Subject: one-seat ride-on robot

Hello,

We make battery rides for parks and shopping malls and sell them through dealers, who also do the repairs. Their hire customers want a ride-on robot: a battle robot at least 1.8 m tall, with legs, feet, big arms with a cannon on each, and a helmet above the rider, who sits in its chest and drives. We plan 200 a year.

It carries one rider of up to 115 kg and 1.85 m, at a top speed between 3.5 and 5 km/h, for 4 hours on a charge. It must climb 1:12 ramps, cope with uneven paving, turn on the spot in a 2.0 m aisle and stay upright on a 10° slope. Empty, it should weigh no more than 200 kg. The first step up may be 180 mm at most.

The public will climb on it. Step, footrest and feet must each bear a standing 115 kg person; controls, cannons and helmet must each take 500 N. Nothing above the rider may drop on him. It may move only with the rider secured and the way clear, and must stop when he lets go. With the power off, one attendant must be able to push it.

It works outdoors in sun and rain. It has to suit our 24 V, 6 A chargers with XLR plugs, which have 12 hours overnight, and drive power should be in the 500 W class. It travels whole in our crates, 1650 × 1300 × 1950 mm high inside.

We cut, fold, machine, weld and paint metal ourselves. Our regular suppliers cover castings, plastics moulding and forming, springs, woodwork, upholstery, rubber and electronics.

Regards,
Product manager

## Design

**What the public does to it**

The driving load is modest: 115 kg on the seat, 1,130 N. The harder cases come from people climbing: 1,130 N at the edge of the stirrup below the footrest, and 500 N on a cannon muzzle or the helmet's brow, far out from any support. I therefore let a steel frame carry every person, and the skin little more than itself.

**A robot that rolls**

Walking legs would need driven joints and would balance a rider on one foot at a time. Instead both legs stand on one rigid platform with hidden wheels.

Two driven wheels steer by their difference in speed. With them at the rear and castors in front, the nose corner would sweep a radius of about 1.09 m, too much for a 2.0 m aisle. So they stand near the middle, with four castors at the corners. The cannons now sweep widest, about 0.825 m, or 1.65 m across.

**Keeping both tyres on the paving**

Six wheels on a rigid frame would lift the drive wheels in every hollow. At the foot of a 1:12 ramp, with the trailing castors touching 305 mm ahead of and 425 mm behind the axle, the gap is 305 × 425 / (730 × 12) = 15 mm. Each gearmotor therefore hangs on an 8 mm S355 bell crank in bronze bushes. Its wheel can drop 26 mm and rise 18 mm.

A level coil spring of 17 N/mm, compressed 40 mm, gives 680 N at a 100 mm lever. At the axle, 170 mm from the pivot, that is 400 N; the drive's own weight brings each tyre to an estimated 530 N, or 450 N at the ramp foot. The spring goes in slack, and a jack screw then loads it.

**Torque, grip and charge**

I estimate 228 kg empty, so 343 kg or 3,365 N with the rider. The ramp takes 280 N and rolling, at 2.5 %, 84 N. With 250 mm wheels that is 364 × 0.125 / 2 = 23 N m each. A bought 230 W worm gearmotor at 2,850 rpm, through 32:1 at 80 %, gives 20 N m rated and 50 N m peak at 89 rpm, which is 4.2 km/h.

If one wheel carries half the loaded weight, 1,680 N, the outer output bearing sees 1,680 × 114 / 60 = 3.2 kN. A 25 × 47 × 12 bearing takes roughly twice that at rest.

Level rolling needs about 100 W at the tyres, or 150 W from the batteries; lights and controls add some 50 W. Four hours use 0.8 kWh. Two 12 V, 45 Ah batteries hold 1.08 kWh and sit low between the legs.

**Seat, legs and footrest**

The seat frame stands on two 50 × 50 × 3 leg posts, bolted to a chassis of 40 × 40 × 2 tube. They are mostly S235, sawn or laser-cut and MIG-welded, which suits 200 a year without special tools. A person at the front edge of the stirrup below the footrest stands 575 mm ahead of the posts: 650 N m. Even if one post takes it all, 650,000 / 8,340 mm³ gives 78 MPa.

The first step is sunk into the platform. Steel pads on props lie under each toe and heel, so the formed skin there need not carry a person.

From the first step to the footrest is 408 mm, too tall for one rise. A stirrup, folded from 5 mm aluminium, halves it. It hangs from the footrest's two bearers on four M8 bolts, since the batteries come out through its place. Even if one bearer takes a person on its front edge, 1,130 × 335 / 3,670 mm³ gives 103 MPa.

**Arms that come off**

The chest and shoulder shells slide on from the side, so the arms cannot be welded to the seat frame. Each has a 33 × 3.5 spigot in a 42 mm shoulder tube, with two close-fitting M10 cross bolts. A 500 N pull just behind the muzzle, 483 mm ahead of the shoulder, twists it with 242 N m, or 3.7 kN on each bolt's shear planes: 63 MPa.

Each cannon hangs on two 24 mm bars of 6061-T6 that run through sleeves in the forearm tube. The muzzle load lies ahead of both, so the front bar takes 500 × 146 / 70 = 1,040 N. At 161 mm from its sleeve that means about 124 MPa, half of yield.

**A helmet that opens, rides and packs**

At 2,044 mm the riding helmet is too tall for the crate. A lift-off one would have the attendant raising some 18 kg overhead. I hinge it at the nape: 45° up for boarding, 20° down for the crate, where it stands about 1.86 m high. Over the rider's head it leaves about 0.87 m above the cushion. A lock position 22° up gives about 1.03 m, for tall riders.

Two torsion springs give an estimated 2, 37 and 53 N m when it is open, riding and crated, against 0, 31 and 39 N m of weight. Let go, it rises. A 10 mm index pin locks it. With 500 N on the brow, 694 mm from the axle, the pin takes 347 / 0.084 = 4.1 kN: 53 MPa in shear, and 103 MPa against the 4 mm neck plate.

**Skins for 200 a year**

Large injection moulds are hard to justify at this volume. Opaque open shells are vacuum-formed in ABS, 2 to 4 mm thick, with drafted sides, and painted. Closed forms such as chest, forearms, cannons and crown are rotationally moulded in HDPE with 5 mm walls and rounded edges. HDPE shrinks and moves in the sun, so the crown's rear screws sit in slots that allow 7 mm either way. Flat trim is laser-cut acrylic.

**Stopping, and the leads**

Spring-applied brakes close when current fails. The sticks centre themselves; the belt switch and six ultrasonic probes must agree before the drives run. A knob in the rear skirt releases both brakes by Bowden cables for pushing, and its switch keeps the contactor off.

Supply and signal leads rise through the left leg, the light trunk and the stop leads through the right. The motor leads have a loop for the swing.

**Building and servicing**

Chassis, castors and drives come first, then the power electrics and the platform over them. The bare leg posts are bolted down from above before their shells close. Seat frame, footrest, torso, arms, pods, seat, control electronics and back cover follow, then the helmet, whose springs go in with it open. The batteries go in last, followed only by their clamp, the centre box and the stirrup, and come out the same way with these off.

**Check against the brief**

The model that follows does not yet have the changes asked for below. All must be in it before release; the one to the mass falls away only if the buyer accepts the weight.

- Rider and climbing loads: the sections worked above stay below yield; to be proved by load test. The chassis rails, the sunken step, the feet where a shoe misses their pads, and the control pods under 500 N have still to be worked out. The control sticks miss their 500 N: pushed at the top, the 10 mm nylon stem would see 500 × 70 / 98 mm³ = 357 MPa at its gate, several times its strength. They must have thicker steel stems, and joystick units to suit.
- Rider height: met in the tall-rider position, taking 0.96 m sitting height for 1.85 m.
- Robot height: met, 2,044 mm.
- Speed: met, 4.2 km/h.
- Drive power: met, 460 W.
- Ramp: 23 N m exceeds the continuous rating, so it suits short ramps only. It also needs a friction of 364 / 900 = 0.40, which wet tiles may not give. To be tested; if they don't, the drive springs must press harder, and the slope sum below must allow for it. The gearing can stay: 1:12 ramps commonly have a landing after some 9 m, about 8 s at 4.2 km/h, and so short an overload lies well within the 50 N m peak.
- Uneven paving: missed. The drives follow hollows, but the 100 mm castors are small and hard. From rest, a sharp 5 mm lip needs about as much push as the tyres can grip. The castors must be larger and softer; their size, and the room for it under the platform, has to be worked out.
- Aisle: met, 1.65 m.
- 10° slope: missed. I estimate the centre of mass 0.78 m high and at worst 260 mm ahead of the rear castors' contact. The sprung tyres push up with 1,060 N, 355 mm ahead of that contact. Facing uphill at 10°, 862 − 456 − 376 leaves only about 30 N m to hold the front down. A start uphill at 0.11 m/s² uses that up: 343 × 0.78 × 0.11 = 29 N m. The rear castors must stand farther back, each 10 mm adding 22 N m. Taking 28 kg out of the robot would cost (862 − 456) × 28 / 343 = 33 N m, all that is left; that, starts uphill and the longer trail of larger castors decide how far, and the heels must be made to suit, within the crate's 1,300 mm.
- Mass: missed, about 228 kg against 200 kg, and the larger castors will add to it. Frame and shells are the price of bearing the public. Will the buyer accept this, or must at least 28 kg come out of them, with new load tests?
- First step: met, 147 mm, reached over a 165 mm rim. The next two rises, to the stirrup and to the footrest, are 204 mm each.
- Crate: length and height met, 1,254 and about 1,860 mm. Width to be tested: 1,642 mm leaves only 4 mm beside each cannon, which the scatter of the welded frames could use up. That scatter has to be added up; if it needs more, the heads of the cannon screws, which stand out 6 mm with their washers, must be sunk.
- Running time: to be tested.
- Charging: the XLR socket is rated for 24 V and 6 A, and a day's 0.8 kWh is 33 Ah, or 5.6 h at 6 A, which leaves 6.4 of the 12 hours for losses and topping up; met by estimate.
- Helmet cannot drop: missed. By estimate the two springs lift it at every angle, but their surplus is only about 2 N m near the open end, so each helmet's weight must be watched. With one spring broken, only the lock pin holds it: drawn in the riding position, it leaves 31 N m of weight against the other spring's 18.5 N m, and the helmet falls. Each spring must give alone what the two now give together. Both would then throw it up from the crated position with 2 × 53 − 39 = 67 N m, so a damper must slow it; closing it takes a harder pull. The springs' wire, and the damper's size and place, have to be worked out.
- Interlocks, pushing by one person, sun and rain: to be tested.

design.py (build123d, millimetres) builds the pieces and their assembly, and ends with product, the parts list, where each made piece names the folder of its shop programs. Its other words: bodies: what moves as one, the first standing still; joins: how the copies of a body hold; joints: a tree, each at 0 in the pose drawn; stops: copies that meet at the end of a range; couples: gears, screws, belts and cables; rolls: how it runs on the floor; springs: their two ends; cables: drawn only; order: each copy with the way it comes from, and how far; show: about six seconds of the product at work; along: threaded on before the wire is fixed; carries: the load of its use; yearly: how many are made in a year; spec: the ratings, loads, sizes and flows of such a product; drives: what moves each axis; tools: tool points with their payload; unit: two parts of one bought reducer or screw. Part 1 of 5:

FILE: design.py
"""Ride-on robot"Ranger": a one-seat battery ride on two driven wheels. It faces -y; +x is its left hand."""
import math
from functools import cache

from build123d import *


# ================================================================ sizes of the skin

ROTO_WALL = 5
PLATFORM_WALL = 4
COVER_WALL = 3
RIM_GAP = 0.1  # a formed rim is trimmed this much short, for glue and paint
SEAM_GAP = 0.7  # a limb's shell ends this much short of its other half, and of the foot
CAP_WALL = 2
TRIM_THICK = 6

# A facet is (bearing, rise, x, y, z): a flat face through that point. It looks toward the bearing
# (0 the left hand, 90 the rear, -90 the front) and so many degrees above level.

# Platform
SKIRT_Z, STEP_Z, DECK_Z, FOOT_Z = 50, 144, 165, 285
PLATFORM_EDGE = 14
TOE = [(-608, SKIRT_Z), (-604, 105), (-576, 200), (-535, 230), (-250, FOOT_Z)]  # side outline, (y, z)
FOOT_SKIRT, FOOT_SLOPE = (0, 4, 556, 0, SKIRT_Z), (0, 52, 523, 0, 228)
HEEL_FLANK = (21, 15, 552, 135, 112)
HEEL_REAR, HEEL_TOP = (90, 18, 0, 510, 112), (90, 72, 0, 370, FOOT_Z)
FOOT = [FOOT_SKIRT, (0, 15, 552, 0, 112), FOOT_SLOPE, (0, 90, 0, 0, FOOT_Z), (0, -90, 0, 0, 10),
        (-56, 4, 556, -552, SKIRT_Z), (-56, 20, 552, -549, 105),
        (180, 14, 150, 0, DECK_Z), (-160, 28, 300, -580, DECK_Z),
        (21, 4, 556, 138, SKIRT_Z), HEEL_FLANK, (21, 52, 523, 120, 228),
        (90, 4, 0, 514, SKIRT_Z), HEEL_REAR, HEEL_TOP]
BUMPER_SKIRT, BUMPER_FACE, DECK_REAR = (-90, 4, 0, -736, SKIRT_Z), (-90, 24, 0, -732, 100), (90, 8, 0, 480, SKIRT_Z)
DECK = [BUMPER_SKIRT, BUMPER_FACE, (-35, 4, 226, -736, SKIRT_Z), (-35, 24, 224, -732, 100),
        (0, 4, 370, 0, SKIRT_Z), DECK_REAR, (0, 90, 0, 0, DECK_Z), (0, -90, 0, 0, 14)]
STEP = [(-185, -650), (185, -650), (228, -585), (150, -385), (-150, -385), (-228, -585)]  # floor of the sunken step
INSTEP = [(392, -235), (436, -195), (436, 70), (392, 125)]  # raised panel beside each ankle
FOOT_PANEL, PANEL_RISE = [(-410, 20), (70, 20), (70, 64), (-275, 64)], 4  # raised panel on the slope of each foot
TOE_RIB_X, TOE_RIB, TOE_RIB_ENDS = (342, 380, 418), (20, 14), (88, -486)  # wide, high; lowest z, rearmost y
SIDE_STRIP, FRONT_STRIP = (630, 30, 5), (330, 18, 5)
TREAD_THICK, TREAD_HOLE, TREAD_PITCH = 3, 12, 32
STEP_DRAIN, STEP_DRAINS = 10, [(2.5 * TREAD_PITCH, -608), (TREAD_PITCH, -412)]  # rain leaves the step under four of its plate's holes

# Centre box over the batteries
BOX_Z = 268
BOX_FRONT = (-90, 5, 0, -340, DECK_Z)
BOX_REAR = (90, 10, 0, 440, DECK_Z)
BOX_SIDE = (0, 6, 138, 0, DECK_Z)
CENTRE_BOX = [BOX_FRONT, BOX_REAR, BOX_SIDE, (-40, 6, 124, -340, DECK_Z), (0, 90, 0, 0, BOX_Z), (0, -90, 0, 0, 130)]
HATCH, HATCH_Y = (130, 230, 7), 60
BLUE_LENS, HANDLE_SCREWS = (216, 84, 3), 52

# Legs: outlines are (y, z); widths count from the leg's middle plane
LEG_X, LEG_TOP, LEG_DRAFT = 290, 700, 3
THIGH = [(-246, 562), (150, 470), (160, 740), (-122, 740)]
THIGH_HALF, HIP_HALF, KNEE_HALF, ANKLE_HALF, DRUM_HALF = 115, 68, 108, 88, 48
KNEE_FRONT = -172
KNEE = [(KNEE_FRONT, 280), (132, 280), (132, 590), (KNEE_FRONT, 590)]
KNEE_LOW = 324  # where the knee's side starts to lean in to the ankle
ANKLE = [(-244, 250), (205, 250), (190, 332), (-236, 332)]
HEEL = [(100, 255), (240, 255), (190, 540), (100, 540)]
DRUM_AT, DRUM_RADIUS = (246, 406), 92
KNEE_CAPS = [(-98, 455), (34, 412)]
THIGH_PANEL = [(-150, 582), (40, 540), (44, 640), (-96, 640)]
THIGH_WINDOWS = [[(-120, 590), (-52, 575), (-46, 626), (-88, 626)], [(-38, 572), (26, 558), (29, 626), (-32, 626)]]
KNEE_Z, KNEE_COVER_HALF, KNEE_CREST = 439, 106, 88
KNEE_ROLLERS = [(38, 62), (-42, 56)]  # up from the cover's middle, radius
KNEE_BAND_X, KNEE_BAND, KNEE_BAND_FROM = 62, (20, 8), 28
ARMOUR, ARMOUR_Z = (224, 156, 14), 628
ARMOUR_STRIP_X, ARMOUR_STRIP = 80, (14, 112, 4)
JOINT_CAP = (55, 16, 14, 8)  # radius, height, width of its ring, spokes
DRUM_LENS = (84, 16, 16, 10)

# Footrest
FOOTREST_Z, FOOTREST_DEPTH, FOOTREST_REAR, FOOTREST_STRIP = 552, 44, -208, (516, 532)
FOOTREST = [(-150, -425), (150, -425), (228, -362), (228, -308), (75, -170), (-75, -170), (-228, -308), (-228, -362)]
TREAD = [(-138, -405), (138, -405), (206, -352), (206, -318), (92, -214), (-92, -214), (-206, -318), (-206, -352)]

# Torso
PELVIS_Z, CHEST_Z = LEG_TOP, 770
CHEST_X, SHOULDER_X = 223, 420
CHEST_EDGE, SHOULDER_EDGE = 14, 12
PELVIS = [(-262, -178), (262, -178), (382, -20), (382, 185), (262, 452), (-262, 452), (-382, 185), (-382, -20)]
CHEST_FRONT = (-90, 35, 0, 22, 1275)
CHEST_BROW = (-90, 44, 0, 22, 1275)
CHEEK_FRONT, CHEST_FLANK = (-90, 0, 0, -226, 0), (-14, 0, 408, 15, 1000)
CHEST = [(180, 0, CHEST_X, 0, 0), (0, 0, SHOULDER_X, 0, 0), (0, -90, 0, 0, CHEST_Z), (0, 90, 0, 0, 1456), (90, 0, 0, 470, 0),
         CHEEK_FRONT, CHEST_FRONT, CHEST_BROW, CHEST_FLANK, (-68, 0, 296, -226, 900), (-35, -42, 296, -215, CHEST_Z),
         (0, 76, 320, 0, 1456), (90, 70, 0, 255, 1456), (45, 0, 385, 470, 1000), (0, -25, 392, 0, CHEST_Z), (24, -40, 392, 190, CHEST_Z)]
POD_Z = 930
SEAT_WELL = [(45, -14, 344, 24, 1268), (54, -33, 344, 24, 1268), (0, -90, 0, 0, POD_Z), (180, 0, 150, 0, 0), (-90, 0, 0, -320, 0), (0, 90, 0, 0, 1520)]
POD_NOTCH = [(90, 0, 0, -148, 0), (0, -90, 0, 0, POD_Z), (180, 0, 150, 0, 0), (0, 0, 480, 0, 0), (-90, 0, 0, -320, 0), (0, 90, 0, 0, 1200)]
CHEST_TRIM = [(326, 1068), (364, 1068), (398, 1272), (356, 1272)]  # (x, z)
CHEEK_TRIM, CHEEK_TRIM_SCREWS = [(238, 788), (256, 788), (256, 862), (264, 872), (291, 872), (291, 914), (238, 914)], [(247, 812), (264, 894)]
CHEEK_VENT, CHEEK_VENT_AT, CHEEK_VENT_SCREWS, LOUVRES = (31, 78), (275, 828), 30, (20, 5, 10, 4)  # louvres: long, wide, pitch, count
FLANK_TRIM = [(-62, -40), (44, -50), (44, -28), (-38, 26), (14, 121), (-26, 184), (-38, 177), (-4, 121), (-62, 14)]  # on the flank's own plane
FLANK_TRIM_SCREWS = [(-42, -16), (22, -33), (5, 121)]
BROW_TRIM = [(346, 1279), (398, 1279), (326, 1388), (282, 1388)]
LAMP_FACE, SHOULDER_LOW = (-62, 10, 514, 82, 1232), 892
SHOULDER_SLOPE, SHOULDER_PANEL = (0, 29, 608, 0, 1213), [(165, 44), (345, 44), (392, 146), (152, 146)]
SHOULDER = [(180, 0, SHOULDER_X, 0, 0), LAMP_FACE, (-126, -20, 529, 56, 1066), SHOULDER_SLOPE, (0, -14, 608, 0, 1213),
            (0, 56, 520, 0, 1368), (-80, 48, 511, 105, 1362), (90, 72, 0, 235, 1436), (90, 0, 0, 455, 0), (45, 0, 590, 395, 1200),
            (60, 40, 520, 440, 1345), (0, -90, 0, 0, SHOULDER_LOW), (0, -50, 530, 0, 925), (-90, -40, 0, 150, 940)]
RECESS_X, RECESS_EDGE = 482, 6.5
ARM_RECESS = [(20, 820), (330, 820), (395, 950), (395, 1120), (310, 1182), (200, 1160), (120, 1030)]
LAMP_BEZEL = [(2, -104), (78, -10), (12, 100), (-84, 30)]
LENS_THICK = 3
LAMP_WINDOWS, LAMP_WINDOW, LAMP_SLANT = [(10, 48), (-34, 6), (38, -4), (-2, -48)], (44, 28), 47
CHIN_Y, CHIN_DEPTH, CHIN_PANEL = -190, 48, [(-92, 752), (92, 752), (66, 790), (-66, 790)]
BACK_Y, BACK_DEPTH, BACK_SPINE = 350, 117, 135

# Arms: outlines are (y, z); widths count from the arm's middle plane
ARM_X = 550
SHOULDER_AT = (283, 1050)
ARM_SLANT = 37  # from upright
FOREARM_Z = 706
ELBOW_DOWN = 335  # along the upper arm
ARM_HALF, ARM_BOSS_HALF, ELBOW_HALF = 45, 60, 96
WRIST_Y, FIST_Y = -25, -232
ELBOW = [(-60, 628), (75, 628), (155, 700), (176, 810), (108, 880), (28, 864), (-60, 745)]
FIST_HALF, FIST_HIGH, FIST_EDGE, FIST_GROOVE_Z = 100, 94, 12, 38
FIST_RIB_X, FIST_RIB = (-36, 44), (40, 140, 8)  # wide, long, high
SHOULDER_DISC = (80, 18, 12, 0)
CANNON_X, CANNON_Y, CANNON_LENGTH = 731, 10, 234
CANNON = [(0, 0), (48, 0), (76, 22), (85, 50), (85, 148), (80, 158), (80, 168), (85, 178), (85, 196), (73, 210), (73, CANNON_LENGTH), (0, CANNON_LENGTH)]
CANNON_FLATS = (81, 84)  # toward the forearm, and outward
MUZZLE, MUZZLE_STUDS = (68, 18, 17, 0), (8, 6, 2)  # count, radius, height

# Seat and pods
SEAT_Z = 830
BOARD_THICK, TEE_NUT = 12, 7.5
CUSHION, CUSHION_Y = (410, 476, 105), 4
BACKREST, BACKREST_AT, RECLINE = (432, 535, 95), (243, 940), 6.5
POD, POD_Y = (150, 135, 120), -228
POD_BOSS, POD_BOSS_AT = (46, 58), (POD_Y, 998)  # radius, length
POD_CAP, STICK_TOP, STICK_RANGE = (56, 3), 1140, 25
VINYL = 1
SEAM, SEAM_PANEL, SEAM_UP = (4, 3), (200, 320), (44, 186)  # stitched seams of the backrest

# Neck and helmet
NECK_AT = (394, 1545)
NECK_HALF, BOSS_D, BOSS_END = 56, 114, 206
BOSS_RING, BOSS_RING_X = (122, 4), (146, 172)
HELMET_RANGE = (-45, 20)
HELMET_SIDE = (3, 7, 140, -250, 1840)
HELMET_FACE = (-90, 12, 0, -338, 1820)
HELMET_CHEEK = (-42, 10, 96, -338, 1820)
HELMET_SEAT = (90, 70, 0, 280, 1760)  # the underside, where it lies on the neck
HELMET_THICK, HELMET_REAR = 135, 348
HELMET_BEAK = (-90, 76, 0, -345, 1790)
HELMET_BROW = (-90, 44, 0, -322, 1905)
BROW_PANEL = [(-66, 24), (66, 24), (54, 80), (-54, 80)]
CROWN = [HELMET_SIDE, HELMET_FACE, HELMET_CHEEK, HELMET_BROW, (-90, 74, 0, -215, 2022), (0, 90, 0, 0, 2044),
         (0, 42, 78, -150, 2040), (-40, 40, 100, -310, 1905), (90, 38, 0, 330, 1865), (90, HELMET_SEAT[1] - 90, 0, HELMET_REAR, 1735), (0, -90, 0, 0, 1700)]
HELMET_HOLLOW = [HELMET_SEAT, HELMET_BEAK, (0, 90, 0, 0, 1838), (0, -90, 0, 0, 1480), (0, 0, 260, 0, 0), (180, 0, -260, 0, 0), (90, 0, 0, 560, 0), (-90, 0, 0, -520, 0)]
FACE_PLATE, FACE_CHEEK = (178, 84), (58, 66)
LIP = [(-98, -16), (98, -16), (152, 44), (144, 62), (108, 62), (84, 44), (-84, 44), (-108, 62), (-144, 62), (-152, 44)]
VISOR_AT, VISOR, VISOR_FLANGE = (36, 1788), (290, 148, 116), 19  # half length, half height, bulge
TRIM_TUBE, TRIM_START, TRIM_SLOPE = (28, 1.5), (2, 2008), 17
TRIM_PATH = (270, 56, 85, 45)  # straight, bend radius, bend angle, straight

# ================================================================ sizes of what the skin hides

TUBE, TUBE_WALL = 40, 2  # square tube of chassis, seat frame and arms
POST, POST_WALL, POST_VENT = 50, 3, 30
END_THREAD = 24  # depth of the M10 threads in spacers, pins and axle
STUD_D = 16  # welded studs that carry the shells
TAB, TAPPED_TAB = (40, 30, 5), 8
PILOT = 3.2  # for 4.2 tapping screws in sheet
INSERT = (5, 5)  # M4 brass insert for the polyethylene shells: hole and length
CLINCH = {4: (5.4, 7.9, 2), 6: (8.7, 11, 4)}  # self-clinching nuts: hole, across, high
SLOT_ROOM = 1  # on each side of a pin in a slot, for the scatter of cutting and welding
CLEAR = {3: 3.4, 4: 4.5, 6: 6.6, 8: 9, 10: 11, 12: 13.5}  # ISO 273 clearance holes
WASHER = {4: (9, 4.3, 0.8), 6: (12, 6.4, 1.6), 8: (16, 8.4, 1.6), 10: (20, 10.5, 2)}  # ISO 7089
LEAD_BUSH = {"Pod": 22, "Shoulder": 16, "Arm": 16, "Leg": 38, "Tube": 22}  # holes in steel that leads pass
DRAIN = 6  # at the foot of the closed shells
POD_SLEEVE = (12, 2.5)
LAMP_BODY, PROBE_BODY, CABLE_HOLE = 35, 19, 10  # panel holes of round lamps, parking probes and leads

# Chassis
RAIL_Z, RAIL_ENDS = 120, (-586, 494)
RAIL_TOP = RAIL_Z + TUBE / 2
CROSS_RAIL_Y = (-460, -294, 154, 414)
BEARER_X, BEARER_LENGTH = 135, 214
NOSE_BAR, BUMPER_Z, BUMPER_TUBE = (20, 1.5, 420), 110, (20, 1.5)  # steel close behind the skirt: a square bar across the nose, and a hoop in each toe and heel
HOOPS = {"Toe": (-574, 224, 280, 90, 80), "Heel": (484, 90, -229, 69, 50)}  # y of the end on the rail's tip, first run, span along the rail, first bend, radius
STEP_SCREWS = [(170, -600), (110, -425)]
TOE_PAD, TOE_PAD_X = (96, 180, 4), 366  # under each toe and heel, for whoever stands on it
HEEL_PAD = (108, 76, 4)
OUTRIGGER_X = (264, 424)
CASTOR_X, CASTOR_Y = 370, (-400, 330)
CASTOR_PLATE, CASTOR_HOLES = (100, 85, 8), (80, 60)  # the usual top plate of a 100 mm castor
CASTOR_WHEEL, CASTOR_TRAIL = (100, 32), 35
POST_Y = 80
PEDESTAL, PEDESTAL_THICK = (40, 80, 3), 12
PEDESTAL_PLATE = [(-56, -78), (56, -78), (56, 176), (-56, 176)]
PEDESTAL_TOP = FOOT_Z - PLATFORM_WALL
FOOT_FLANGE, FOOT_HOLES = (100, 170, 8), (64, 140)  # a socket on its extension passes down the bare leg to each bolt
HIP_FLANGE, HIP_HOLES, POST_TOP_THICK = (100, 116, 8), (64, 84), 12
LEG_CABLE_Y = -12
LEG_OPENING = (66, 108, 206, 11)  # in platform and pelvis: y, wide, long, corner radius
FOOT_SCREWS = [(-34, -60), (20, -60)]
BATTERY_DIVIDER = (150, 30, 5)
BATTERY_TRAY = (174, 2, 70, 30)  # wide, thick, height of its ends and of its sides
BATTERY, BATTERY_Z, BATTERY_Y = (165, 197, 170), 70, (-171, 31)  # the standard 12 V 45 Ah block
TERMINAL = (62, 78)
CLAMP_BAR, CLAMP_ENDS, BOX_SCREW_Y = (30, 6), (-308, 256), (-220, 240)
CLAMP_PAD, CLAMP_SQUEEZE = (30, 390, 6), 2  # foam that takes up the scatter of the batteries' height
VENT, VENT_Y, VENT_Z = 7, range(180, 301, 20), 248  # high in the centre box, for the batteries' gas and the driver's heat
POWER_PLATE, POWER_PLATE_Y = (200, 240, 2), 286
BAY = (0, 46, 200, 720, 12)  # the opening under the centre box

# Drives
AXLE = (-60, 125)
WHEEL_X, WHEEL = 440, (250, 60)
SWING_AT, SWING_STOP_Y, SWING_RANGE = (-230, RAIL_Z), -150, (-9, 6)  # the wheel drops 26 and rises 18
SWING_X, SWING_THICK = 394, 8
SWING_ARM = [(-258, 150, 24), (-258, 90, 24), (-170, 68), (-6, 68), (-6, 178), (-150, 178, 20), (-180, 246), (-212, 246)]
PIN_D, STOP_PIN_D, RUNNING_FIT, END_FLOAT = 20, 25, 0.05, 1
BUSH, BUSH_GRIP = (24, 20, 32, 2), 0.04  # ISO 2795 flanged bush 20 x 24 s7: outside, length, flange across and thick; its oversize
SLEEVE_D = 32
GEARBOX_HALF, WORM_Z, GEAR_RATIO = 38, 40, 32
GEARBOX_X = SWING_X - GEARBOX_HALF
GEARBOX_HOLES = (76, 72)
SHAFT_D, KEY = 20, (6, 32, 3.5, 2.8)  # DIN 6885 key: square, long, depth in shaft and hub
HUB_X, HUB = 403, (44, 40)
HUB_WASHER = (37, 13, 3)  # ISO 7093: it spans the hub's bore and keyway
HUB_FLANGE, WHEEL_BOLT_CIRCLE = (100, 12, 22), 76  # across, from, to
SPRING, SPRING_FITTED = (52, 6, 8, 172), 132  # outside, wire, active coils, free length: 17 N/mm, 680 N as fitted
SPRING_Z = 220  # each tyre bears 530 N on the level, 450 N at the foot of a 1:12 ramp and 380 N on the lower stop
SPRING_SEAT = (5, 39, 20, 12.5, 15)  # thickness of its flange, its spigot across, its length, its hole across and deep
SPRING_LUG, SPRING_LUG_Y, JACK_SCREW, PEG = (46, 40, 8), -198, 80, (12, 12)  # the peg: across, and how far it stands out
BRAKE_LEVER, BRAKE_LEVER_AT, BRAKE_SWING = (48, 12, 4), (42, 235), 18  # its hinge lies so far out from the motor's axis, and along it
RELEASE_BODY, RELEASE_STROKE = (24, 36), 15

# Seat frame
SEAT_RAIL_X, SEAT_RAIL_HIGH, SEAT_RAIL_ENDS = 200, 60, (-186, 344)
UPRIGHT_Y, UPRIGHT_TOP = 324, 1440
SIDE_PLATE_THICK = CHEST_X - SEAT_RAIL_X - TUBE / 2
SEAT_SIDE = [(-186, 800), (344, 800), (344, 1380), (284, 1380), (236, 1030), (92, 1030), (60, 905), (-150, 905), (-170, 1040), (-268, 1040), (-268, 940)]
POD_ARM, POD_ARM_THICK = [(-186, SEAT_Z, 0), (-20, SEAT_Z, 0), (-20, 850), *SEAT_SIDE[-4:]], 6
SIDE_WINDOW = [(100, 850), (238, 850), (238, 995), (135, 995)]
SHOULDER_TUBE, SHOULDER_TUBE_END = (42, 4), 486
SHOULDER_STUD_Z = (960, 1140)
SHOULDER_CABLE = (286, 1098)
CHEST_SCREWS = [(-110, 860), (70, 860)]
POD_SCREWS, POD_CABLE = [(POD_Y - 25, 1023), (POD_Y + 25, 1023), (POD_Y, 962)], (POD_Y + 26, 990)
BELT_AT, BELT_BOSS = (268, 862), (25, 10)  # behind the cushion and below its top
BELT_RISE, BELT_REACH, WEBBING = 40, 200, (38, 1.5)  # the belt comes up beside the cushion at this angle
PELVIS_STUD_X, PELVIS_STUD_Y, PELVIS_STUD_TOP = 120, (-138, 296), 810
CUSHION_SCREW_X, CUSHION_SCREW_Y = 160, (-100, 200)
STRAP, STRAP_UP, BACKREST_SCREW_X = (30, 6), (45, 410), 120
CHIN_SCREWS, BACK_STUD_Z = (92, 792), (900, 1350)
TRAY, TRAY_AT = (360, 220, 50, 1.5), (306, 1200)  # wide, high, deep, thick; (y, z) of its floor
MAIN_BOARD, MAIN_BOARD_AT = (160, 110), (70, 0)
MAIN_BOARD_HOLES = [(x, y) for x in (-74, 0, 74) for y in (-49, 49)]
PLUGS = {"J3": (-56, 44), "J4": (-36, 44), "J7": (-20, 44), "J15": (-10, 44), "J6": (20, 44), "J8": (38, 44), "J9": (56, 44),
         "J1": (-58, -44), "J13": (-44, -44), "J14": (-29, -44), "J12": (-14, -44), "J5": (20, -44), "J10": (37, -44), "J11": (55, -44)}
LAMP_BOARD, LAMP_BOARD_HOLES, BOARD_SPACER = (78, 38), 68, 12
PCB_THICK = 1.6
SPEAKER_Z, SPEAKER_D, GRILLE = (990, 1130), 90, (7, 16)  # holes of the grille, and their pitch
SPEAKER_FRAME, SPEAKER_HOLES = (92, 2), 76
HANDLE_WASHER = (16, 4.3, 1)
LAMP_WELL, SWITCH_BODY, SOCKET_BODY = 89, 32, 24
STICK_BODY, STICK_SCREWS, STICK_Y, BUTTON_BODY, BUTTON_Z = 40, 44, -16, (80, 28), 55
POD_FLOOR_RIM, POD_FLOOR_SCREWS, SHEET_ROOM = 18, (50, 11), 0.2

# Legs, footrest and arms inside
SPACER = (25, 20)  # body and ends
THIGH_SPACER_Z = 550
COVER_STUD, ARMOUR_STUDS = 100, 40
LEG_PLATE_THICK, LEG_PLATE_Z, LEG_WINDOW = 4, (385, 600), [(-60, 440), (14, 450), (24, 572), (-84, 592), (-122, 528), (-122, 496), (-60, 496)]
CHEEK, CHEEK_THICK, DECK_THICK = [(-166, 440), (20, 385), (60, 398), (60, 432), (-110, 512), (-166, 512)], 8, 4
KNEE_STAY, KNEE_STAY_X, KNEE_STAY_THICK = [(-124, 428), (20, 380), (110, 380), (110, 444), (34, 444), (-124, 492)], 96, 6
FOOTREST_CABLE, FOOTREST_SHIM = (-112, 410), (25, 10.5, 2)  # shims fill what the scatter of the legs leaves of each gap
FOOTREST_BEAM, FOOTREST_BEARER, FOOTREST_SCREWS = (-140, 485), (80, 280), [(130, -372), (122, -280)]
STIRRUP, STIRRUP_Y, STIRRUP_BOLT_Y = (162, 5, 8, 15), -401, (-386, -336)  # depth, thickness, inside radius of its bends, drop of its front lip
STIRRUP_SIDE = [(-81, 0, 0), (81, 0, 0), (81, 14), (0, 70), (0, 181), (-81, 181)]  # forward from its middle, up from the bend
STIRRUP_Z = (STEP_Z + FOOTREST_Z) / 2 + TREAD_THICK - STIRRUP[1]  # its top lies halfway between the two treads
SPIGOT, SPIGOT_END = (33, 3.5), 108
SPIGOT_BOLT_X, SPIGOT_BOLT_HOLE = (128, 160), 10.2  # two close-fitting M10 bolts carry each arm's torque
ARM_OVERHANG, ARM_SPACER_DOWN = 70, (-46, 46)
TUBE_WAY, FIST_PLATE_THICK, FIST_SCREW_Z, MUZZLE_SCREWS = 56, 6, 8, 33  # the first: the hole by which a closed shell slides over its tube
CANNON_BAR, CANNON_BAR_Y, CANNON_SLEEVE = 24, (-54, -124), (30, 24.2)

# Neck inside
NECK_THICK, NECK_BEND = 4, 6
NECK_FRONT, NECK_REAR, NECK_LOW, NECK_KNEE, NECK_TOP, NECK_BROW = 347, 437, 1500, 1690, 1800, 375
NECK_CHAMFER, NECK_TONGUE, BOSS_WALL, LINK_BORE = 45, (108, 200), 2, 70  # the tongue under the crown: half width, length
LUG = [(306, 1440), (344, 1440), (344, 1400), (310, 1400), (310, 1386, 4), (366, 1386, 14), (366, 1442, 4), (416, 1442, 14), (424, 1502), (345, 1562)]
LUG_D, LUG_THICK, LUG_X = 108, 8, 59.5  # the neck's bushes go in between the lugs with 1.5 to spare on each side
NECK_SHIM = (28, 20.1, 1.2)  # DIN 988; it takes that up, and is the bush's thrust face
LUG_NOTCH = (25, 358)  # in the rim of the back cover: across, y
COIL = (7.5, 25, 9, 11.5, 15)  # torsion spring: wire, mean radius, turns, pitch, bend radius of its legs; 0.4 N m a degree
COIL_WOUND, COIL_HOLE, ARBOR, COIL_PLATE, COIL_SCREW_RADIUS = 47, 8, (38, 20.5), 6, 45  # wound so many degrees in the riding position
STOP_RADIUS = 40
LOCK_RADIUS, LOCK_QUADRANT, LOCK_ANGLES = 84, 98, (HELMET_RANGE[0], -22, 0, HELMET_RANGE[1])  # open, tall rider, riding, crated
LOCK_BOSS, LOCK_THREAD, LOCK_PIN = (28, 20), 16, (10, 12)  # for an M16 x 1.5 index plunger: its pin across, and its stroke
LINK = (56, 5, 60, 140)  # wide, thick, straight above the boss, inside radius
CROWN_BEAM_AT, TONGUE_SCREW = (-4, 38), (80, 190)  # the beam starts so far ahead of the crown's rear and above its seat
TONGUE_SLOT = (5, 19)  # the crown's inserts may lie 7 either way, for its shrinkage and for the sun
TRIM_ACCESS = 9


# ================================================================ shapes that many pieces are built from

SIDES = (1, -1)  # left, right
UP, DOWN, LEFT, RIGHT, FRONT, REAR = (0, 0, 1), (0, 0, -1), (1, 0, 0), (-1, 0, 0), (0, -1, 0), (0, 1, 0)
SIDEWAYS = Plane.YZ.location  # lays an outline in (y, z), its height along +x
FORWARD = Plane.XZ.location  # lays an outline in (x, z), its height along -y
PITCH = {3: 0.5, 6: 1, 8: 1.25, 10: 1.5, 12: 1.75, 16: 1.5, 20: 2.5, 24: 1.5, 32: 1.5}
ON_END = (Align.CENTER, Align.CENTER, Align.MIN)


def at(x, y, z, way=UP):
    """A place whose z axis points the given way."""
    return Plane((x, y, z), x_dir=REAR if way[0] else LEFT, z_dir=way).location


def across(side, x, y, z, way=1):
    """A place on the left or right whose z axis points outward, or inward if way is -1."""
    return at(side * x, y, z, (side * way, 0, 0))


def upright(side, x, y, z):
    """A place on the left or right whose z axis points outward and whose y axis points up."""
    return Plane((side * x, y, z), x_dir=(0, side, 0), z_dir=(side, 0, 0)).location


def beside(side, x, thick):
    """The place of an upright plate drawn in (y, z), whose inner face is x from the middle."""
    return at(x if side > 0 else -x - thick, 0, 0, LEFT)


def plane_of(facet):
    """The facet as a plane: x runs level and to the right as seen from outside, y runs up."""
    bearing, rise = math.radians(facet[0]), math.radians(facet[1])
    normal = (math.cos(bearing) * math.cos(rise), math.sin(bearing) * math.cos(rise), math.sin(rise))
    return Plane(facet[2:], x_dir=(-math.sin(bearing), math.cos(bearing), 0), z_dir=normal)


def other_side(facet):
    return (180 - facet[0], facet[1], -facet[2], *facet[3:])


def both_sides(facets):
    return [*facets, *(other_side(f) for f in facets if abs(f[0]) != 90 and abs(f[1]) != 90)]


def spot(facet, x=None, y=None, z=None):
    """The place on a facet that has two given coordinates; its z axis points out."""
    plane, given = plane_of(facet), (x, y, z)
    missing = given.index(None)
    point, normal = [v or 0 for v in given], list(plane.z_dir)
    point[missing] = (plane.origin - Vector(point)).dot(plane.z_dir) / normal[missing]
    return Plane(point, plane.x_dir, plane.z_dir).location


@cache
def kernel(facets, radius):
    solid = Solid.make_box(6000, 6000, 6000, Plane((-3000, -3000, -3000)))
    for facet in facets:
        solid = solid.split(plane_of(facet).offset(-radius), Keep.BOTTOM)
    return solid.clean().solid()


def block(facets, radius, inset=0):
    """The body inside the facets with all edges rounded. An inset of one wall gives the room inside it."""
    return kernel(tuple(facets), radius).offset_3d(None, radius - inset, kind=Kind.ARC)


def pad(corners, height, draft, radius, inset=0, chamfer=0, below=40, more=()):
    """A drafted block on a convex outline (anticlockwise at z = 0), with rounded edges and a chamfer round its top."""
    facets = [(0, 90, 0, 0, height), (0, -90, 0, 0, -below), *more]
    for (x0, y0), (x1, y1) in zip(corners, [*corners[1:], corners[0]]):
        bearing = math.degrees(math.atan2(x0 - x1, y1 - y0))
        facets.append((bearing, draft, x0, y0, 0))
        if chamfer:
            brink = plane_of(facets[-1]).from_local_coords((0, (height - chamfer) / math.cos(math.radians(draft))))
            facets.append((bearing, 45, *brink))
    return block(facets, radius, inset)


def panel(facet, corners, inset, draft=50, edge=7):
    """A low raised panel on a facet, with sloping edges."""
    return plane_of(facet).location * pad(corners, PANEL_RISE, draft, edge, inset, below=2 * edge + 2)


def outline(corners, radius=0, inset=0):
    """A flat face on an anticlockwise outline with rounded corners; a corner's third value is its own radius."""
    edges, ends = [], []
    for before, corner, after in zip([corners[-1], *corners[:-1]], corners, [*corners[1:], corners[0]]):
        point = Vector(corner[:2])
        come, go = (point - Vector(before[:2])).normalized(), (Vector(after[:2]) - point).normalized()
        left = Vector(-come.Y - go.Y, come.X + go.X)
        point += left * (inset / (1 + come.dot(go)))
        turn = math.atan2(come.cross(go).Z, come.dot(go))
        r = corner[2] if len(corner) > 2 else radius
        r = max(r - math.copysign(1, turn) * inset, 0) if r else 0
        reach = r * math.tan(abs(turn) / 2)
        ends.append((point - come * reach, point + go * reach))
        if reach > 1e-6:
            edges.append(Edge.make_tangent_arc(ends[-1][0], come, ends[-1][1]))
    edges += [Edge.make_line(a[1], b[0]) for a, b in zip(ends, [*ends[1:], ends[0]]) if (a[1] - b[0]).length > 1e-6]
    face = Face(Wire(edges))
    return face if face.normal_at().Z > 0 else -face


def oblong(width, height, x=0, y=0):
    return [(x - width / 2, y - height / 2), (x + width / 2, y - height / 2), (x + width / 2, y + height / 2), (x - width / 2, y + height / 2)]


def spun(profile, radius=0, inset=0):
    """A body of revolution about z from (r, z) corners that start and end on the axis, lowest first."""
    right = list(profile[1:-1])
    whole = outline(right + [(-c[0], *c[1:]) for c in reversed(right)], radius, inset)
    return Solid.revolve(Plane.XZ * whole.split(Plane.YZ, Keep.TOP), 360, Axis.Z)


def drum(radius, height, draft, edge, inset=0, below=40):
    lean = math.tan(math.radians(draft))
    return spun([(0, -below), (radius + below * lean, -below), (radius - height * lean, height), (0, height)], edge, inset)


def fused(first, *others):
    return first.fuse(*others).clean()


def blended(body, inset, ridge=0, valley=0):
    """Rounds the sharp edges where bodies meet: ridges and valleys, each by its radius on the outer skin."""
    for is_ridge, radius, change in ((True, ridge, -inset), (False, valley, inset)):
        body, sharp = body.solid(), []
        for edge, faces in edge_faces(body).items():
            point = edge.position_at(0.5)
            turn = faces[0].normal_at(point) - faces[-1].normal_at(point)
            if radius and turn.length > 0.07 and edge.length > 1e-3 and body.is_inside(point + turn.normalized() * 0.3) != is_ridge:
                sharp.append(edge)
        body = body.fillet(radius + change, sharp) if sharp else body
    return body


def edge_faces(body):
    faces = {}
    for face in body.faces():
        for edge in face.edges():
            faces.setdefault(edge, []).append(face)
    return faces


def polar(radius, angle, x=0, y=0):
    return x + radius * math.cos(math.radians(angle)), y + radius * math.sin(math.radians(angle))


def down_arm(length, aside=0):
    """(y, z) on the upper arm: so far down from the shoulder, so far to the rear of its middle line."""
    return polar(aside, -ARM_SLANT, *polar(length, -90 - ARM_SLANT, *SHOULDER_AT))


def circle(diameter, bore=0):
    return Face(Wire.make_circle(diameter / 2), [Wire.make_circle(bore / 2)] if bore else [])


def hexagon(flats):
    return outline([polar(flats / math.sqrt(3), 60 * k) for k in range(6)])


def box_section(width, height, wall):
    return Face(outline(oblong(width, height), 2 * wall).outer_wire(), [outline(oblong(width, height), 2 * wall, wall).outer_wire()])


def pierced(face, *holes):
    """A flat face less its holes, each (diameter or cut-out, centres)."""
    with BuildSketch() as sketch:
        add(face)
        for hole, centres in holes:
            with Locations(*centres):
                add(hole if isinstance(hole, Face) else circle(hole), mode=Mode.SUBTRACT)
    return sketch.sketch.face()


def arc_slot(centre, radius, start, end, pin):
    """A slot whose ends stop a pin at two angles, and whose sides clear it."""
    short = math.degrees((SLOT_ROOM - 0.2) / radius)
    with BuildSketch() as slot:
        SlotArc(Edge.make_circle(radius, Plane(Vector(centre)), start + short, end - short), pin + 2 * SLOT_ROOM)
    return slot.sketch.face()


def drill(diameter, seats, depth=10):
    """Holes in the piece being built, from each seat down its z axis."""
    with Locations(*(seat * Pos(0, 0, -depth) for seat in seats)):
        Cylinder(diameter / 2, depth + 4, align=ON_END, mode=Mode.SUBTRACT)


def tap(size, seats, depth):
    """Blind tapped holes in the piece being built: the thread, and the drill four pitches deeper."""
    core, bottom = (size - PITCH[size]) / 2, depth + 4 * PITCH[size]
    hole = spun([(0, -bottom - 0.6 * core), (core, -bottom), (core, -depth), (size / 2, -depth), (size / 2, 1), (0, 1)])
    with Locations(*seats):
        add(hole, mode=Mode.SUBTRACT)


def plate(face, thick, *holes):
    """A flat piece from z = 0 up."""
    with BuildPart() as piece:
        extrude(pierced(face, *holes), thick, UP)
    return piece.part


def length_of(section, length, *holes):
    """Tube or bar along z; each hole is (diameter, z, the way it is drilled from[, depth])."""
    with BuildPart() as piece:
        extrude(section, length, UP)
        for diameter, z, way, *depth in holes:
            drill(diameter, [at(40 * way[0], 40 * way[1], z, way)], *depth or [80])
    return piece.part


def stud(length, size, both_ends=False, section=None):
    """A bar along z, tapped at its top, or at both ends."""
    with BuildPart() as piece:
        extrude(section or circle(STUD_D), length, UP)
        if length < 4 * size:
            drill(size, [at(0, 0, length)], length + 1)
        else:
            tap(size, [at(0, 0, length), at(0, 0, 0, DOWN)][:1 + both_ends], 2 * size + 4)
    return piece.part


def shell(body, wall, trims=(), holes=(), openings=()):
    """A body hollowed to one wall, trimmed to what lies above each trim plane, drilled and routed."""
    with BuildPart() as piece:
        add(body(0))
        add(body(wall), mode=Mode.SUBTRACT)
        for trim in trims:
            split(bisect_by=Plane(trim).offset(RIM_GAP))
        for hole in holes:
            drill(*hole)
        for z, x, y, width, length, radius in openings:
            extrude(Pos(x, y, z) * outline(oblong(width, length), radius), 3 * wall, UP, both=True, mode=Mode.SUBTRACT)
    return piece.part


def flange_plane(start, end):
    """Where a flange lies before it is bent: x along its edge from the middle, y outward."""
    start, end = Vector(start), Vector(end)
    return Plane((start + end) / 2, x_dir=start - end, z_dir=UP)


def folded(base, thick, *flanges):
    """Sheet with a flange on edges of its base: (start, end, angle up, inside radius, the flange's face)."""
    with BuildPart() as piece:
        extrude(base, thick, UP)
        for start, end, angle, radius, face in flanges:
            edge = flange_plane(start, end)
            hinge = Axis(edge.origin + Vector(0, 0, thick + radius if angle > 0 else -radius), edge.x_dir * math.copysign(1, angle))
            root = edge * (FORWARD * outline(oblong(math.dist(start, end), thick, 0, thick / 2)))
            add(Solid.revolve(root, abs(angle), hinge))
            add(Solid.extrude(edge * face, (0, 0, thick)).rotate(hinge, abs(angle)))
    return piece.part


def tray(width, depth, thick, heights, holes=(), up=1, closed=False):
    """A box folded from one blank, by its outside sizes. Heights and holes go round from the front flange; the last holes are the floor's.
    Where the corners are closed, the front and rear flanges lap over the ends of the other two."""
    corners, flanges = oblong(width - 4 * thick, depth - 4 * thick), []
    *wall_holes, floor_holes = holes or [()] * 5
    laps = [4 * thick, 2 * (thick - SHEET_ROOM)] * 2 if closed else [-2 * thick] * 4
    for start, end, height, lap, cuts in zip(corners, [*corners[1:], corners[0]], heights, laps, wall_holes):
        flat, along = height - 2 * thick, (Vector(end) - Vector(start)).normalized() * (0 if closed else thick)
        face = pierced(outline(oblong(math.dist(start, end) + lap, flat, 0, flat / 2)), *cuts)
        flanges.append((Vector(start) + along, Vector(end) - along, 90 * up, thick, face))
    return folded(pierced(outline(corners), *floor_holes), thick, *flanges)


def turned(*profile):
    """A round piece along z from the corners (r, z) of its half section."""
    with BuildPart() as piece:
        with BuildSketch(Plane.XZ):
            Polygon(*profile, align=None)
        revolve(axis=Axis.Z)
    return piece.part


def mirrored(shape):
    with BuildPart() as piece:
        add(shape.mirror(Plane.YZ))
    return piece.part


# ================================================================ the skin: each body as a function of its inset

TOE_FACETS = [(-90, math.degrees(math.atan2(y1 - y0, z1 - z0)), 0, y0, z0) for (y0, z0), (y1, z1) in zip(TOE, TOE[1:])]
THIGH_FRONT = (-90, math.degrees(math.atan2(THIGH[3][0] - THIGH[0][0], THIGH[3][1] - THIGH[0][1])), 0, *THIGH[0])
HELMET_NAPE = (*HELMET_SEAT[:2], *plane_of(HELMET_SEAT).offset(HELMET_THICK).origin)


@cache
def platform_body(inset):
    foot = fused(block(FOOT + TOE_FACETS, PLATFORM_EDGE, inset), Pos(0, 0, FOOT_Z + 6) * pad(INSTEP, 10, 20, 11, inset, below=60),
                 panel(FOOT_SLOPE, FOOT_PANEL, inset, 66, PLATFORM_EDGE))
    step = Pos(0, 0, STEP_Z) * Rot(0, 180, 0) * pad(STEP, 0, 45, 12, -inset)
    deck = block(both_sides(DECK), PLATFORM_EDGE, inset).cut(step)
    return blended(fused(blended(deck, inset, ridge=14), foot, foot.mirror(Plane.YZ)).split(Plane.XY.offset(SKIRT_Z - 14)), inset, valley=7)


@cache
def centre_box_body(inset):
    hatch = Pos(0, HATCH_Y, BOX_Z) * pad(oblong(*HATCH[:2]), HATCH[2], 40, 6, inset, below=12)
    return blended(fused(block(both_sides(CENTRE_BOX), 8, inset), hatch), inset, valley=3)


@cache
def leg_body(inset):
    """The half of a leg that faces +x: thigh, knee, ankle, heel and lamp drum."""
    leg = fused(pad(THIGH, THIGH_HALF, LEG_DRAFT, 12, inset, chamfer=20, more=[(90, 45, 0, LEG_TOP, HIP_HALF)]),
                pad(KNEE, KNEE_HALF, LEG_DRAFT, 12, inset, more=[(-90, 45, 0, KNEE_LOW, KNEE_HALF)]),
                pad(ANKLE, ANKLE_HALF, LEG_DRAFT, 10, inset),
                pad(HEEL, DRUM_HALF - 14, LEG_DRAFT, 10, inset),
                Pos(DRUM_AT) * drum(DRUM_RADIUS + 4, DRUM_HALF, LEG_DRAFT, 8, inset))
    return SIDEWAYS * blended(leg.split(Plane.XY.offset(-15)), inset, valley=2)


def knee_roller(up, radius, crest, inset):
    """A roller's section in (up, out), with drafted flanks down to the rim."""
    return outline([(up - radius - 5, -60), (up + radius + 5, -60), (up + radius - 2, crest, radius - 11), (up - radius + 2, crest, radius - 11)], 0, inset)


@cache
def knee_cover_body(inset):
    """Two rollers across the knee, with two ribs round their middle; the rim lies on z = 0."""
    parts = []
    for up, radius in KNEE_ROLLERS:
        for x, half, proud, edge, draft in ((0, KNEE_COVER_HALF, 0, 24, 4), (29, 19, 4, 9, 3), (-29, 19, 4, 9, 3)):
            core = Solid.extrude(Plane.YZ.offset(x - half - 10) * knee_roller(up, radius + proud, KNEE_CREST + proud, edge), (2 * half + 20, 0, 0))
            for bearing, way in ((0, 1), (180, -1)):
                core = core.split(plane_of((bearing, draft, x + way * half, 0, 0)).offset(-edge), Keep.BOTTOM)
            parts.append(core.split(Plane.XY.offset(-14 - proud - up / 20)).offset_3d(None, edge - inset, kind=Kind.ARC))
    return fused(*parts)


@cache
def armour_body(inset):
    width, height, depth = ARMOUR
    ridges = [Pos(side * 44, 0, depth) * pad(oblong(30, 126), 8, 30, 5, inset, below=10) for side in SIDES]
    sill = Pos(0, -57, depth) * pad(oblong(84, 18), 5, 30, 4, inset, below=8)
    return fused(pad(oblong(width, height), depth, 15, 6, inset, below=20), *ridges, sill)


@cache
def footrest_body(inset):
    return Pos(0, 0, FOOTREST_Z - FOOTREST_DEPTH) * pad(FOOTREST, FOOTREST_DEPTH, 4, 9, inset, chamfer=10)


@cache
def pelvis_body(inset):
    return Pos(0, 0, CHEST_Z) * Rot(0, 180, 0) * pad(PELVIS, CHEST_Z - PELVIS_Z, 16, 14, inset)


@cache
def chin_body(inset):
    band = pad(oblong(2 * CHEST_X - 6, 64, 0, SEAT_Z - 33), CHIN_DEPTH - 14, 4, 7, inset)
    jaw = pad([(-128, 726), (128, 726), (154, 768), (138, 818), (-138, 818), (-154, 768)], CHIN_DEPTH, 12, 7, inset, below=30)
    recess = Pos(0, 0, CHIN_DEPTH - PANEL_RISE) * Rot(0, 180, 0) * pad(CHIN_PANEL, 0, 50, 4, -inset)
    return Pos(0, CHIN_Y, 0) * FORWARD * fused(band, jaw).cut(recess)


@cache
def back_cover_body(inset):
    cover = pad(oblong(2 * CHEST_X - 8, UPRIGHT_TOP - CHEST_Z - 6, 0, (UPRIGHT_TOP + CHEST_Z) / 2), BACK_DEPTH, 4, 12, inset, chamfer=16)
    spine = pad([(-72, 870), (72, 870), (105, 1250), (-105, 1250)], BACK_SPINE, 8, 10, inset, below=30)
    return Pos(0, BACK_Y, 0) * Rot(0, 0, 180) * FORWARD * fused(cover, spine)


@cache
def chest_body(inset):
    return blended(block(CHEST, CHEST_EDGE, inset).cut(block(SEAT_WELL, 16, -inset), block(POD_NOTCH, 8, -inset)), inset, ridge=8)


def arm_recess(inset):
    return at(RECESS_X, 0, 0, RIGHT) * pad([(y, -z) for y, z in reversed(ARM_RECESS)], 0, 18, 10, -inset, below=200)


def shoulder_skin(core, inset):
    return blended(fused(blended(core.cut(arm_recess(inset)), inset, ridge=RECESS_EDGE), panel(SHOULDER_SLOPE, SHOULDER_PANEL, inset)), inset, valley=2)


@cache
def shoulder_body(inset):
    return shoulder_skin(block(SHOULDER, SHOULDER_EDGE, inset), inset)


@cache
def upper_arm_body(inset):
    """The half of an upper arm that faces +x: shoulder drum, ribbed bar and elbow."""
    bar = [down_arm(0, -76), down_arm(ELBOW_DOWN, -56), down_arm(ELBOW_DOWN, 56), down_arm(0, 76)]
    ribs = [Pos(0, 0, ARM_HALF) * pad([down_arm(60, aside - 9), down_arm(280, aside * 0.8 - 9), down_arm(280, aside * 0.8 + 9), down_arm(60, aside + 9)],
                                     6, 25, 5, inset, below=8) for aside in (-36, 0, 36)]
    return SIDEWAYS * fused(pad(bar, ARM_HALF, 4, 10, inset), pad(ELBOW, ELBOW_HALF, 5, 16, inset, below=42),
                            Pos(SHOULDER_AT) * drum(102, ARM_HALF + 3, 4, 12, inset, below=44),
                            Pos(SHOULDER_AT) * drum(88, ARM_BOSS_HALF, 4, 6, inset, below=20), *ribs)


@cache
def forearm_body(inset):
    """Its origin is on the arm's tube; top and bottom are alike, so one mould serves both arms."""
    facets = [(0, 0, FIST_HALF, 0, 0), (180, 0, -FIST_HALF, 0, 0), (90, 0, 0, WRIST_Y, 0),
              (-90, 0, 0, FIST_Y, 0), (-72, 0, 55, FIST_Y, 0), (-112, 0, -35, FIST_Y, 0)]
    for way in SIDES:
        facets += [(0, way * 90, 0, 0, way * FIST_HIGH), (-90, way * 45, 0, FIST_Y + 20, way * FIST_HIGH), (180, way * 45, 16 - FIST_HALF, 0, way * FIST_HIGH)]
    grooves = [at(-45, FIST_Y + 12, way * FIST_GROOVE_Z, REAR) * pad(oblong(190, 8), 0, 25, 4, -inset) for way in SIDES]
    width, length, rise = FIST_RIB
    ribs = [Pos(x, WRIST_Y - length / 2, way * FIST_HIGH) * Rot(0, 90 - 90 * way, 0) * pad(oblong(width, length + 40, 0, 20), rise, 30, 8, inset, below=30, more=[(90, 0, 0, length / 2, 0)])
            for x in FIST_RIB_X for way in SIDES]
    return blended(fused(blended(block(facets, FIST_EDGE, inset).cut(*grooves), inset, ridge=7), *ribs), inset, valley=2)


@cache
def cannon_body(inset):
    """Along z from its tail; the flat toward -x lies on the forearm."""
    barrel = Rot(0, 0, 90) * spun(CANNON, 7, inset)
    return barrel.split(Plane.YZ.offset(inset - CANNON_FLATS[0])).split(Plane.YZ.offset(CANNON_FLATS[1] - inset), Keep.BOTTOM)


@cache
def crown_body(inset):
    crown = blended(block(both_sides([*CROWN, HELMET_NAPE]), 16, inset).cut(block(HELMET_HOLLOW, 90, -inset)), inset, ridge=8)
    return fused(crown, panel(HELMET_BROW, BROW_PANEL, inset))


def cap_body(radius, height, ring, spokes):
    """A cap like a wheel: a raised ring round a floor with spokes. The underside of the floor is z = 0."""
    def body(inset):
        dish = spun([(0, -20), (radius + 2, -20), (radius - 2, height), (radius - ring, height), (radius - ring - height / 2, CAP_WALL), (0, CAP_WALL)], 4, inset)
        inner, outer = 0.36 * radius + 2, radius - ring / 2 - 2
        spoke = Pos(0, 0, CAP_WALL) * pad([(inner, -4), (outer, -7), (outer, 7), (inner, 4)], 6, 15, 3, inset, below=8)
        return fused(dish, *(Rot(0, 0, 360 * (k + 0.5) / spokes) * spoke for k in range(spokes))) if spokes else dish
    return body


def muzzle_body(inset):
    (radius, height, ring, spokes), (count, ball, proud) = MUZZLE, MUZZLE_STUDS
    studs = [Pos(*polar(radius - 1 - ring / 2, 360 * k / count), height + proud - ball) * Solid.make_sphere(ball - inset) for k in range(count)]
    return fused(cap_body(*MUZZLE)(inset), *studs)


def pod_boss_body(inset):
    return drum(*POD_BOSS, 3, 10, inset)


@cache
def visor_dome(inset):
    """An oval dome on z = 0, a little fuller at the top than at its blunt lower point."""
    length, height, bulge = VISOR

    def skin(u, v):
        return Vector(length * u, height * v, bulge * (1 - 0.75 * (u * u + v * v) - 0.25 * (u * u + v * v) ** 2 + 0.1 * (3 * u * u * v - v ** 3)))

    def point(u, v):
        normal = (skin(u + 0.001, v) - skin(u - 0.001, v)).cross(skin(u, v + 0.001) - skin(u, v - 0.001)).normalized()
        return skin(u, v) + normal * (COVER_WALL - inset)

    steps = [k * 0.1 for k in range(-12, 13)]
    surface = Face.make_surface_from_array_of_points([[point(u, v) for u in steps] for v in steps], max_deg=6)
    return Solid.extrude(surface, (0, 0, -900)).split(Plane.XY.offset(-10))


@cache
def visor_rim(beyond, count=48):
    """Points so far outside the dome's foot, anticlockwise from the x axis."""
    foot = visor_dome(COVER_WALL).split(Plane.XY).faces().sort_by(Axis.Z)[0].outer_wire().edge()
    samples, rim = [k / 960 for k in range(960)], []
    bearings = [math.atan2(p.Y / VISOR[1], p.X / VISOR[0]) for p in foot.positions(samples)]
    for k in range(count):
        where = max(zip(samples, bearings), key=lambda pair: math.cos(pair[1] - 2 * math.pi * k / count))[0]
        point, along = foot.position_at(where), foot.tangent_at(where)
        outward = Vector(along.Y, -along.X)
        rim.append(tuple(point + outward * math.copysign(beyond, outward.dot(point)))[:2])
    return rim


def backrest_outline():
    width, height = BACKREST[0] / 2, BACKREST[1]
    right = [(width - 12, 0), (width, 250), (width - 6, height - 80), (width - 58, height - 8)]
    return [*right, (0, height), *((-x, y) for x, y in reversed(right))]


# ================================================================ where every copy stands; left copies come first

def flipped(facet, thick):
    """The two places of a flat piece that lies on a facet at the left, and face down on its twin at the right."""
    return [plane_of(facet).location, plane_of(other_side(facet)).location * Pos(0, 0, thick) * Rot(0, 180, 0)]


def on_facet(facet, points, height=0):
    """Seats above points of a facet, then above their twins at the right."""
    return [plane_of(f).location * Pos(side * u, v, height) for side, f in zip(SIDES, (facet, other_side(facet))) for u, v in points]


def unrolled(facet, corners):
    """Corners (x, z) of a forward facet, in that facet's own plane."""
    return [tuple(plane_of(facet).to_local_coords(spot(facet, x=x, z=z).position))[:2] for x, z in corners]


def along_middle(corners, *shares):
    """Points on the line between the middles of a strip's two short ends."""
    low, high = (Vector(corners[0]) + Vector(corners[1])) / 2, (Vector(corners[2]) + Vector(corners[3])) / 2
    return [tuple(low + (high - low) * share)[:2] for share in shares]


def upon(places, points, height=0):
    return [place * Pos(x, y, height) for place in places for x, y in points]


def seen_from(piece, seats, copy=0):
    """Seats in the coordinates of a copy of the piece."""
    return [PLACES[piece][copy].inverse() * seat for seat in seats]


def centres(seats):
    return [tuple(seat.position)[:2] for seat in seats]


def left(name):
    return PLACES[name][:len(PLACES[name]) // 2]


RAIL_INSIDE, RAIL_OUTSIDE = LEG_X - TUBE / 2, LEG_X + TUBE / 2
BEARER_Y = CROSS_RAIL_Y[0] - TUBE / 2
CASTOR_HEIGHT = RAIL_TOP - CASTOR_PLATE[2]
CASTORS = [(side * CASTOR_X, y) for side in SIDES for y in CASTOR_Y]
CLAMP_Z = BATTERY_Z + BATTERY[2] + CLAMP_PAD[2] - CLAMP_SQUEEZE
TOE_PADS = [spot(TOE_FACETS[-1], x=side * TOE_PAD_X, y=CASTOR_Y[0]) * Pos(0, 0, -PLATFORM_WALL - TOE_PAD[2]) for side in SIDES]
TOE_PROP_LENGTH, TOE_SLOPE = Plane(TOE_PADS[0]).intersect(Axis((0, CASTOR_Y[0], 0), UP)).Z - RAIL_TOP - TUBE, 90 - TOE_FACETS[-1][1]

HEEL_PADS = [spot(HEEL_TOP, x=side * LEG_X, y=CROSS_RAIL_Y[3]) * Pos(0, 0, -PLATFORM_WALL - HEEL_PAD[2]) for side in SIDES]
HEEL_PROP_LENGTH, HEEL_SLOPE = Plane(HEEL_PADS[0]).intersect(Axis((0, CROSS_RAIL_Y[3], 0), UP)).Z - RAIL_TOP, HEEL_TOP[1] - 90
SPRING_Y = (CASTOR_Y[0] + TUBE / 2 + SPRING_SEAT[0], CASTOR_Y[0] + TUBE / 2 + SPRING_SEAT[0] + SPRING_FITTED)
PEDESTAL_Z = PEDESTAL_TOP - PEDESTAL_THICK
SLEEVE_X = (RAIL_OUTSIDE + BUSH[3], SWING_X + SWING_THICK)
PIN_END = SLEEVE_X[1] + BUSH[3] + END_FLOAT
HIP_Z = CHEST_Z - POST - HIP_FLANGE[2]  # where the seat frame stands on the posts
CHEEK_X = LEG_X - KNEE_HALF - FOOTREST_SHIM[2] - CHEEK_THICK
SEAT_INSIDE = SEAT_RAIL_X - TUBE / 2
ARM_LENGTH = (SHOULDER_AT[1] - FOREARM_Z) / math.cos(math.radians(ARM_SLANT))
ARM_MITRE = (90 - ARM_SLANT) / 2
ARM_DOWN = (0, *polar(1, -90 - ARM_SLANT))
ARM_CORNER_Y = down_arm(ARM_LENGTH)[0]
FIST_PLATE_Y = FIST_Y + ROTO_WALL + FIST_PLATE_THICK
POD_X, POD_TOP, POD_THICK = CHEST_X + POD[0] / 2, POD_Z + POD[2], 2
LUG_OUTSIDE, AXLE_END, LARGE_WASHER = LUG_X + LUG_THICK, BOSS_END + COIL_PLATE + 0.5, (30, 10.5, 2.5)
COIL_LEG_RADIUS, COIL_LEG_LEAD = math.hypot(COIL[1], COIL[4]), math.degrees(math.atan2(COIL[4], COIL[1]))
COIL_LEGS = [polar(COIL_LEG_RADIUS, angle) for angle in (-90 - 2 * COIL_LEG_LEAD, -90)]  # in the lug, and in the plate on the boss
COIL_LENGTH = AXLE_END + 1.5 - LUG_X
COIL_LEG = (COIL_LENGTH - COIL[2] * COIL[3]) / 2 - COIL[4]
BACKREST_PLACE = Pos(0, *BACKREST_AT) * Rot(-RECLINE, 0, 0) * FORWARD
TRAY_FLOOR = at(0, TRAY_AT[0] + TRAY[3], TRAY_AT[1], REAR)
POWER_FLOOR = at(0, POWER_PLATE_Y, RAIL_TOP + POWER_PLATE[2])
LAMP_SCREWS = [(x * 0.8, y * 0.8) for x, y in LAMP_BEZEL]
LAMP_BOARD_SCREWS = [polar(way * LAMP_BOARD_HOLES / 2, LAMP_SLANT) for way in SIDES]
VISOR_FACET = (*HELMET_SIDE[:2], *spot(HELMET_SIDE, y=VISOR_AT[0], z=VISOR_AT[1]).position)
VISOR_SCREWS = [(-244, 103), (-111, 146), (111, 146), (244, 103)]
TRIM_FACET = (*HELMET_SIDE[:2], *spot(HELMET_SIDE, y=TRIM_START[0], z=TRIM_START[1]).position)
TRIM_SCREWS = (105, 215)
TRIM_GRIP = TRIM_TUBE[0] / 2 - math.sqrt((TRIM_TUBE[0] / 2 - TRIM_TUBE[1]) ** 2 - 4 ** 2)  # an M4 head seats inside the tube, on its near wall
